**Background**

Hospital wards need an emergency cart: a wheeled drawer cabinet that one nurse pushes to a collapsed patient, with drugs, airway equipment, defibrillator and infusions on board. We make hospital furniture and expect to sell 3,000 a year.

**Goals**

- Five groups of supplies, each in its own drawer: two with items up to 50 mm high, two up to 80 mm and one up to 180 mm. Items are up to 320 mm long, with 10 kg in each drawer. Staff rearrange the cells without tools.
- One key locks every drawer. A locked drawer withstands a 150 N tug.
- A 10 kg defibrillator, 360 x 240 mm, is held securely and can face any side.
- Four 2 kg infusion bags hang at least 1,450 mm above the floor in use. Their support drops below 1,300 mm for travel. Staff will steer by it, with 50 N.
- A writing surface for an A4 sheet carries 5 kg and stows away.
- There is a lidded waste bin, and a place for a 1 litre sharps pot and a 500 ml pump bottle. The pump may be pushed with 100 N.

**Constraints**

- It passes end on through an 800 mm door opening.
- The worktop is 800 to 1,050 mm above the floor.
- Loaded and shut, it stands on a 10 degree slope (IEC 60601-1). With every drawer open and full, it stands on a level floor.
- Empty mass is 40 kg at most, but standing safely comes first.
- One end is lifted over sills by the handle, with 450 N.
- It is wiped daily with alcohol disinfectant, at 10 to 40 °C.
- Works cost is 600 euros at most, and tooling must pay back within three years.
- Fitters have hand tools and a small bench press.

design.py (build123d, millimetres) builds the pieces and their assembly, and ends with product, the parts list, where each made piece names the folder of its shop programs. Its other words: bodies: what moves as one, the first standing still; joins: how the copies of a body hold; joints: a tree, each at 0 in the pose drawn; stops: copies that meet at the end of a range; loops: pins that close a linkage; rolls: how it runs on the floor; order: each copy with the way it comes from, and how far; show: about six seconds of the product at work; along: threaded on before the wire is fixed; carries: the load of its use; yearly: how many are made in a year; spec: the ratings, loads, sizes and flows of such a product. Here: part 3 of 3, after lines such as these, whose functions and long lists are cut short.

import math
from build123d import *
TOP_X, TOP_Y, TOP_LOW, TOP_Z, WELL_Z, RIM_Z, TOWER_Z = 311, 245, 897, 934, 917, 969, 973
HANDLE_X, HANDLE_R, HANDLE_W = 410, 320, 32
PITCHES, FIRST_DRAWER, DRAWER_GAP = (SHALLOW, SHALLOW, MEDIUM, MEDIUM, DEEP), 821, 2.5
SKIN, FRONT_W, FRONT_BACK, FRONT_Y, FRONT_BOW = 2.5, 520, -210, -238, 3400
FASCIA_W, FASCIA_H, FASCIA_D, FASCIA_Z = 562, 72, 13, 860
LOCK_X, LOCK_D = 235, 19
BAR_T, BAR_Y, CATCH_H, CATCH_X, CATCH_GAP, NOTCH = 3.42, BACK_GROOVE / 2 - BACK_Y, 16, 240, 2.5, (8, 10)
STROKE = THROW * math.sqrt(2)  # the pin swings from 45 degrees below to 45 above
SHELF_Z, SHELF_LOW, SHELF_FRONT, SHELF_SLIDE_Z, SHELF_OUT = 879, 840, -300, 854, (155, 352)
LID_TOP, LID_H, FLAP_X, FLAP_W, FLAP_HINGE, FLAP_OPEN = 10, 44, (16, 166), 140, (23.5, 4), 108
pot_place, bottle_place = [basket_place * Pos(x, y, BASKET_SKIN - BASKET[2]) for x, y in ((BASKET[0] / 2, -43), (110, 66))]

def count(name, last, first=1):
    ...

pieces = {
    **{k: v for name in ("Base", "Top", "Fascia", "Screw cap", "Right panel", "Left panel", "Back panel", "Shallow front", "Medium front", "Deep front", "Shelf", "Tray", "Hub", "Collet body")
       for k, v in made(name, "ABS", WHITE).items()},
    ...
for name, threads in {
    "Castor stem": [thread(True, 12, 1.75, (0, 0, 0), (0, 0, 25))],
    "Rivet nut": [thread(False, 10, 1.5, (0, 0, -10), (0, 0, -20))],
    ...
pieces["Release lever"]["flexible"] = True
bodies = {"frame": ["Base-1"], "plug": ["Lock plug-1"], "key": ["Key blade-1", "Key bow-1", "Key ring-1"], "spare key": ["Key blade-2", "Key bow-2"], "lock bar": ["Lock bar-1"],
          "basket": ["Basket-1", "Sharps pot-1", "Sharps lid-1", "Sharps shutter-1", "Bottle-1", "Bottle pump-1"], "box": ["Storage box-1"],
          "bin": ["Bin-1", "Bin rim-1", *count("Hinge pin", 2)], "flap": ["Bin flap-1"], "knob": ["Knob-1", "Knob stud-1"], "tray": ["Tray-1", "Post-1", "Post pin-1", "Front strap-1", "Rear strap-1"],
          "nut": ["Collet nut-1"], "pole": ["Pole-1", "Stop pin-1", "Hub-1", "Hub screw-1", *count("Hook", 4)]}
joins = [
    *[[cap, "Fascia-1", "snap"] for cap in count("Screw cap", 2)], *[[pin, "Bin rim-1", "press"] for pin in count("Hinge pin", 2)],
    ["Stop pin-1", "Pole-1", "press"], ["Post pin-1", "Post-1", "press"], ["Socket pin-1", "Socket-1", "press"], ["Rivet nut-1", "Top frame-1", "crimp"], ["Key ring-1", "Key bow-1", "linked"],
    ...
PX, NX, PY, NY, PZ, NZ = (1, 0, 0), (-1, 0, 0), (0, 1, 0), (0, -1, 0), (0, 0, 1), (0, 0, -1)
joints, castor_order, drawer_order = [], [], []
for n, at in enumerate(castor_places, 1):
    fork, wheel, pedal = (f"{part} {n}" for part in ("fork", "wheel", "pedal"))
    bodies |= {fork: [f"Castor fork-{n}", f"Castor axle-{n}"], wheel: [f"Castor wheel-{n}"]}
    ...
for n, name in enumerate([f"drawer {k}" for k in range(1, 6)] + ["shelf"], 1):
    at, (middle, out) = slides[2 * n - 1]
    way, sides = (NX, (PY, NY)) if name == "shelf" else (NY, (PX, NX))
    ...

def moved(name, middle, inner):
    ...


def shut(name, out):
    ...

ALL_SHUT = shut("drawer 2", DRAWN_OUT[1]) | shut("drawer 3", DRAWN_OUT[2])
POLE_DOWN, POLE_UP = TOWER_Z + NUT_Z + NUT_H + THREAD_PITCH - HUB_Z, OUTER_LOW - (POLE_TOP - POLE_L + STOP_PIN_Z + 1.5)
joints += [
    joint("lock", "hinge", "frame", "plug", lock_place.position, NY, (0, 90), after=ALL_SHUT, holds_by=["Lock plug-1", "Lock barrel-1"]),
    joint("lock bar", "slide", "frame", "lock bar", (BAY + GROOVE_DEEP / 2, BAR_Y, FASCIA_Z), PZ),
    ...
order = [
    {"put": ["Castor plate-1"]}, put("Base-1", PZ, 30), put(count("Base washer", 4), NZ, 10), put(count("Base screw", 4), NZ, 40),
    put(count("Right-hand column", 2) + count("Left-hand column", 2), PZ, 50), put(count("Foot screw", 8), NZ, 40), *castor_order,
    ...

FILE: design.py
product = {
    "name": "Emergency cart", "yearly": 3000, "pieces": pieces, "bodies": bodies, "joins": joins, "joints": joints, "order": order,
    "loops": [{"between": ["lock bar", "plug"], "at": [LOCK_X + STROKE / 2, BAR_Y, FASCIA_Z - STROKE / 2], "axis": list(PY), "type": "slot", "along": list(PX)}],
    "stops": [{"joint": "flap", "at": FLAP_OPEN, "between": ["Bin flap-1", "Right panel-1"]}, {"joint": "tray.slide", "at": 0, "between": ["Tray-1", "Socket-1"]},
              {"joint": "pole.slide", "at": POLE_DOWN, "between": ["Hub-1", "Collet nut-1"]}, {"joint": "pole.slide", "at": POLE_UP, "between": ["Stop pin-1", "Outer tube-1"]}],
    "rolls": {"along": list(PX), "wheels": [[f"wheel {n}", f"Castor wheel-{n}"] for n in range(1, 5)]},
    "carries": [{"on": ["Top-1"], "newtons": 250}, {"on": ["Tray-1"], "newtons": 100}, {"on": ["Shelf-1"], "newtons": 50}, {"on": count("Hook", 4), "newtons": 80},
                {"on": count("Shallow tub", 2) + count("Medium tub", 2) + ["Deep tub-1"], "newtons": 500}],
    "show": [{"move": ALL_SHUT | shut("shelf", SHELF_OUT), "seconds": 1.2},
             {"move": {"lock": 90, "spare key": -90}, "seconds": 0.6}, {"move": {"roll": 200}, "seconds": 1}, {"move": {"lock": 0, "spare key": 0}, "seconds": 0.6},
             {"move": {"nut": 360, "knob": 360}, "seconds": 0.4}, {"move": {"pole.slide": 150, "tray.turn": -60, "flap": 80}, "seconds": 1},
             {"move": {"nut": 0, "knob": 0, "flap": 0, **moved("drawer 4", 190, 190), **moved("shelf", 0, 0)}, "seconds": 1.4}],
    "spec": {"work": [{"drive": "lock", "by": "finger", "out": "lock bar", "travel": STROKE, "newtons": 5}],
             "loads": [{"on": "Pull-1", "newtons": 150, "way": list(NY), "at": [0, FRONT_Y, FIRST_DRAWER - 28]},  # a tug at a locked drawer
                       {"on": "Basket-1", "newtons": 100, "way": list(NZ), "at": list(bottle_place.position)},  # a hard push on the pump
                       {"on": "Top-1", "newtons": 450, "way": list(PZ), "at": [HANDLE_X - HANDLE_W / 2, 0, TOP_Z]},  # the handle's end is lifted over a sill
                       {"on": "Top-1", "newtons": 220, "way": list(NX), "at": [HANDLE_X, 0, WELL_Z]},  # a push on the handle, IEC 60601-1
                       {"on": "Hub-1", "newtons": 50, "way": list(NY)}]},  # the cart is steered by its pole
}
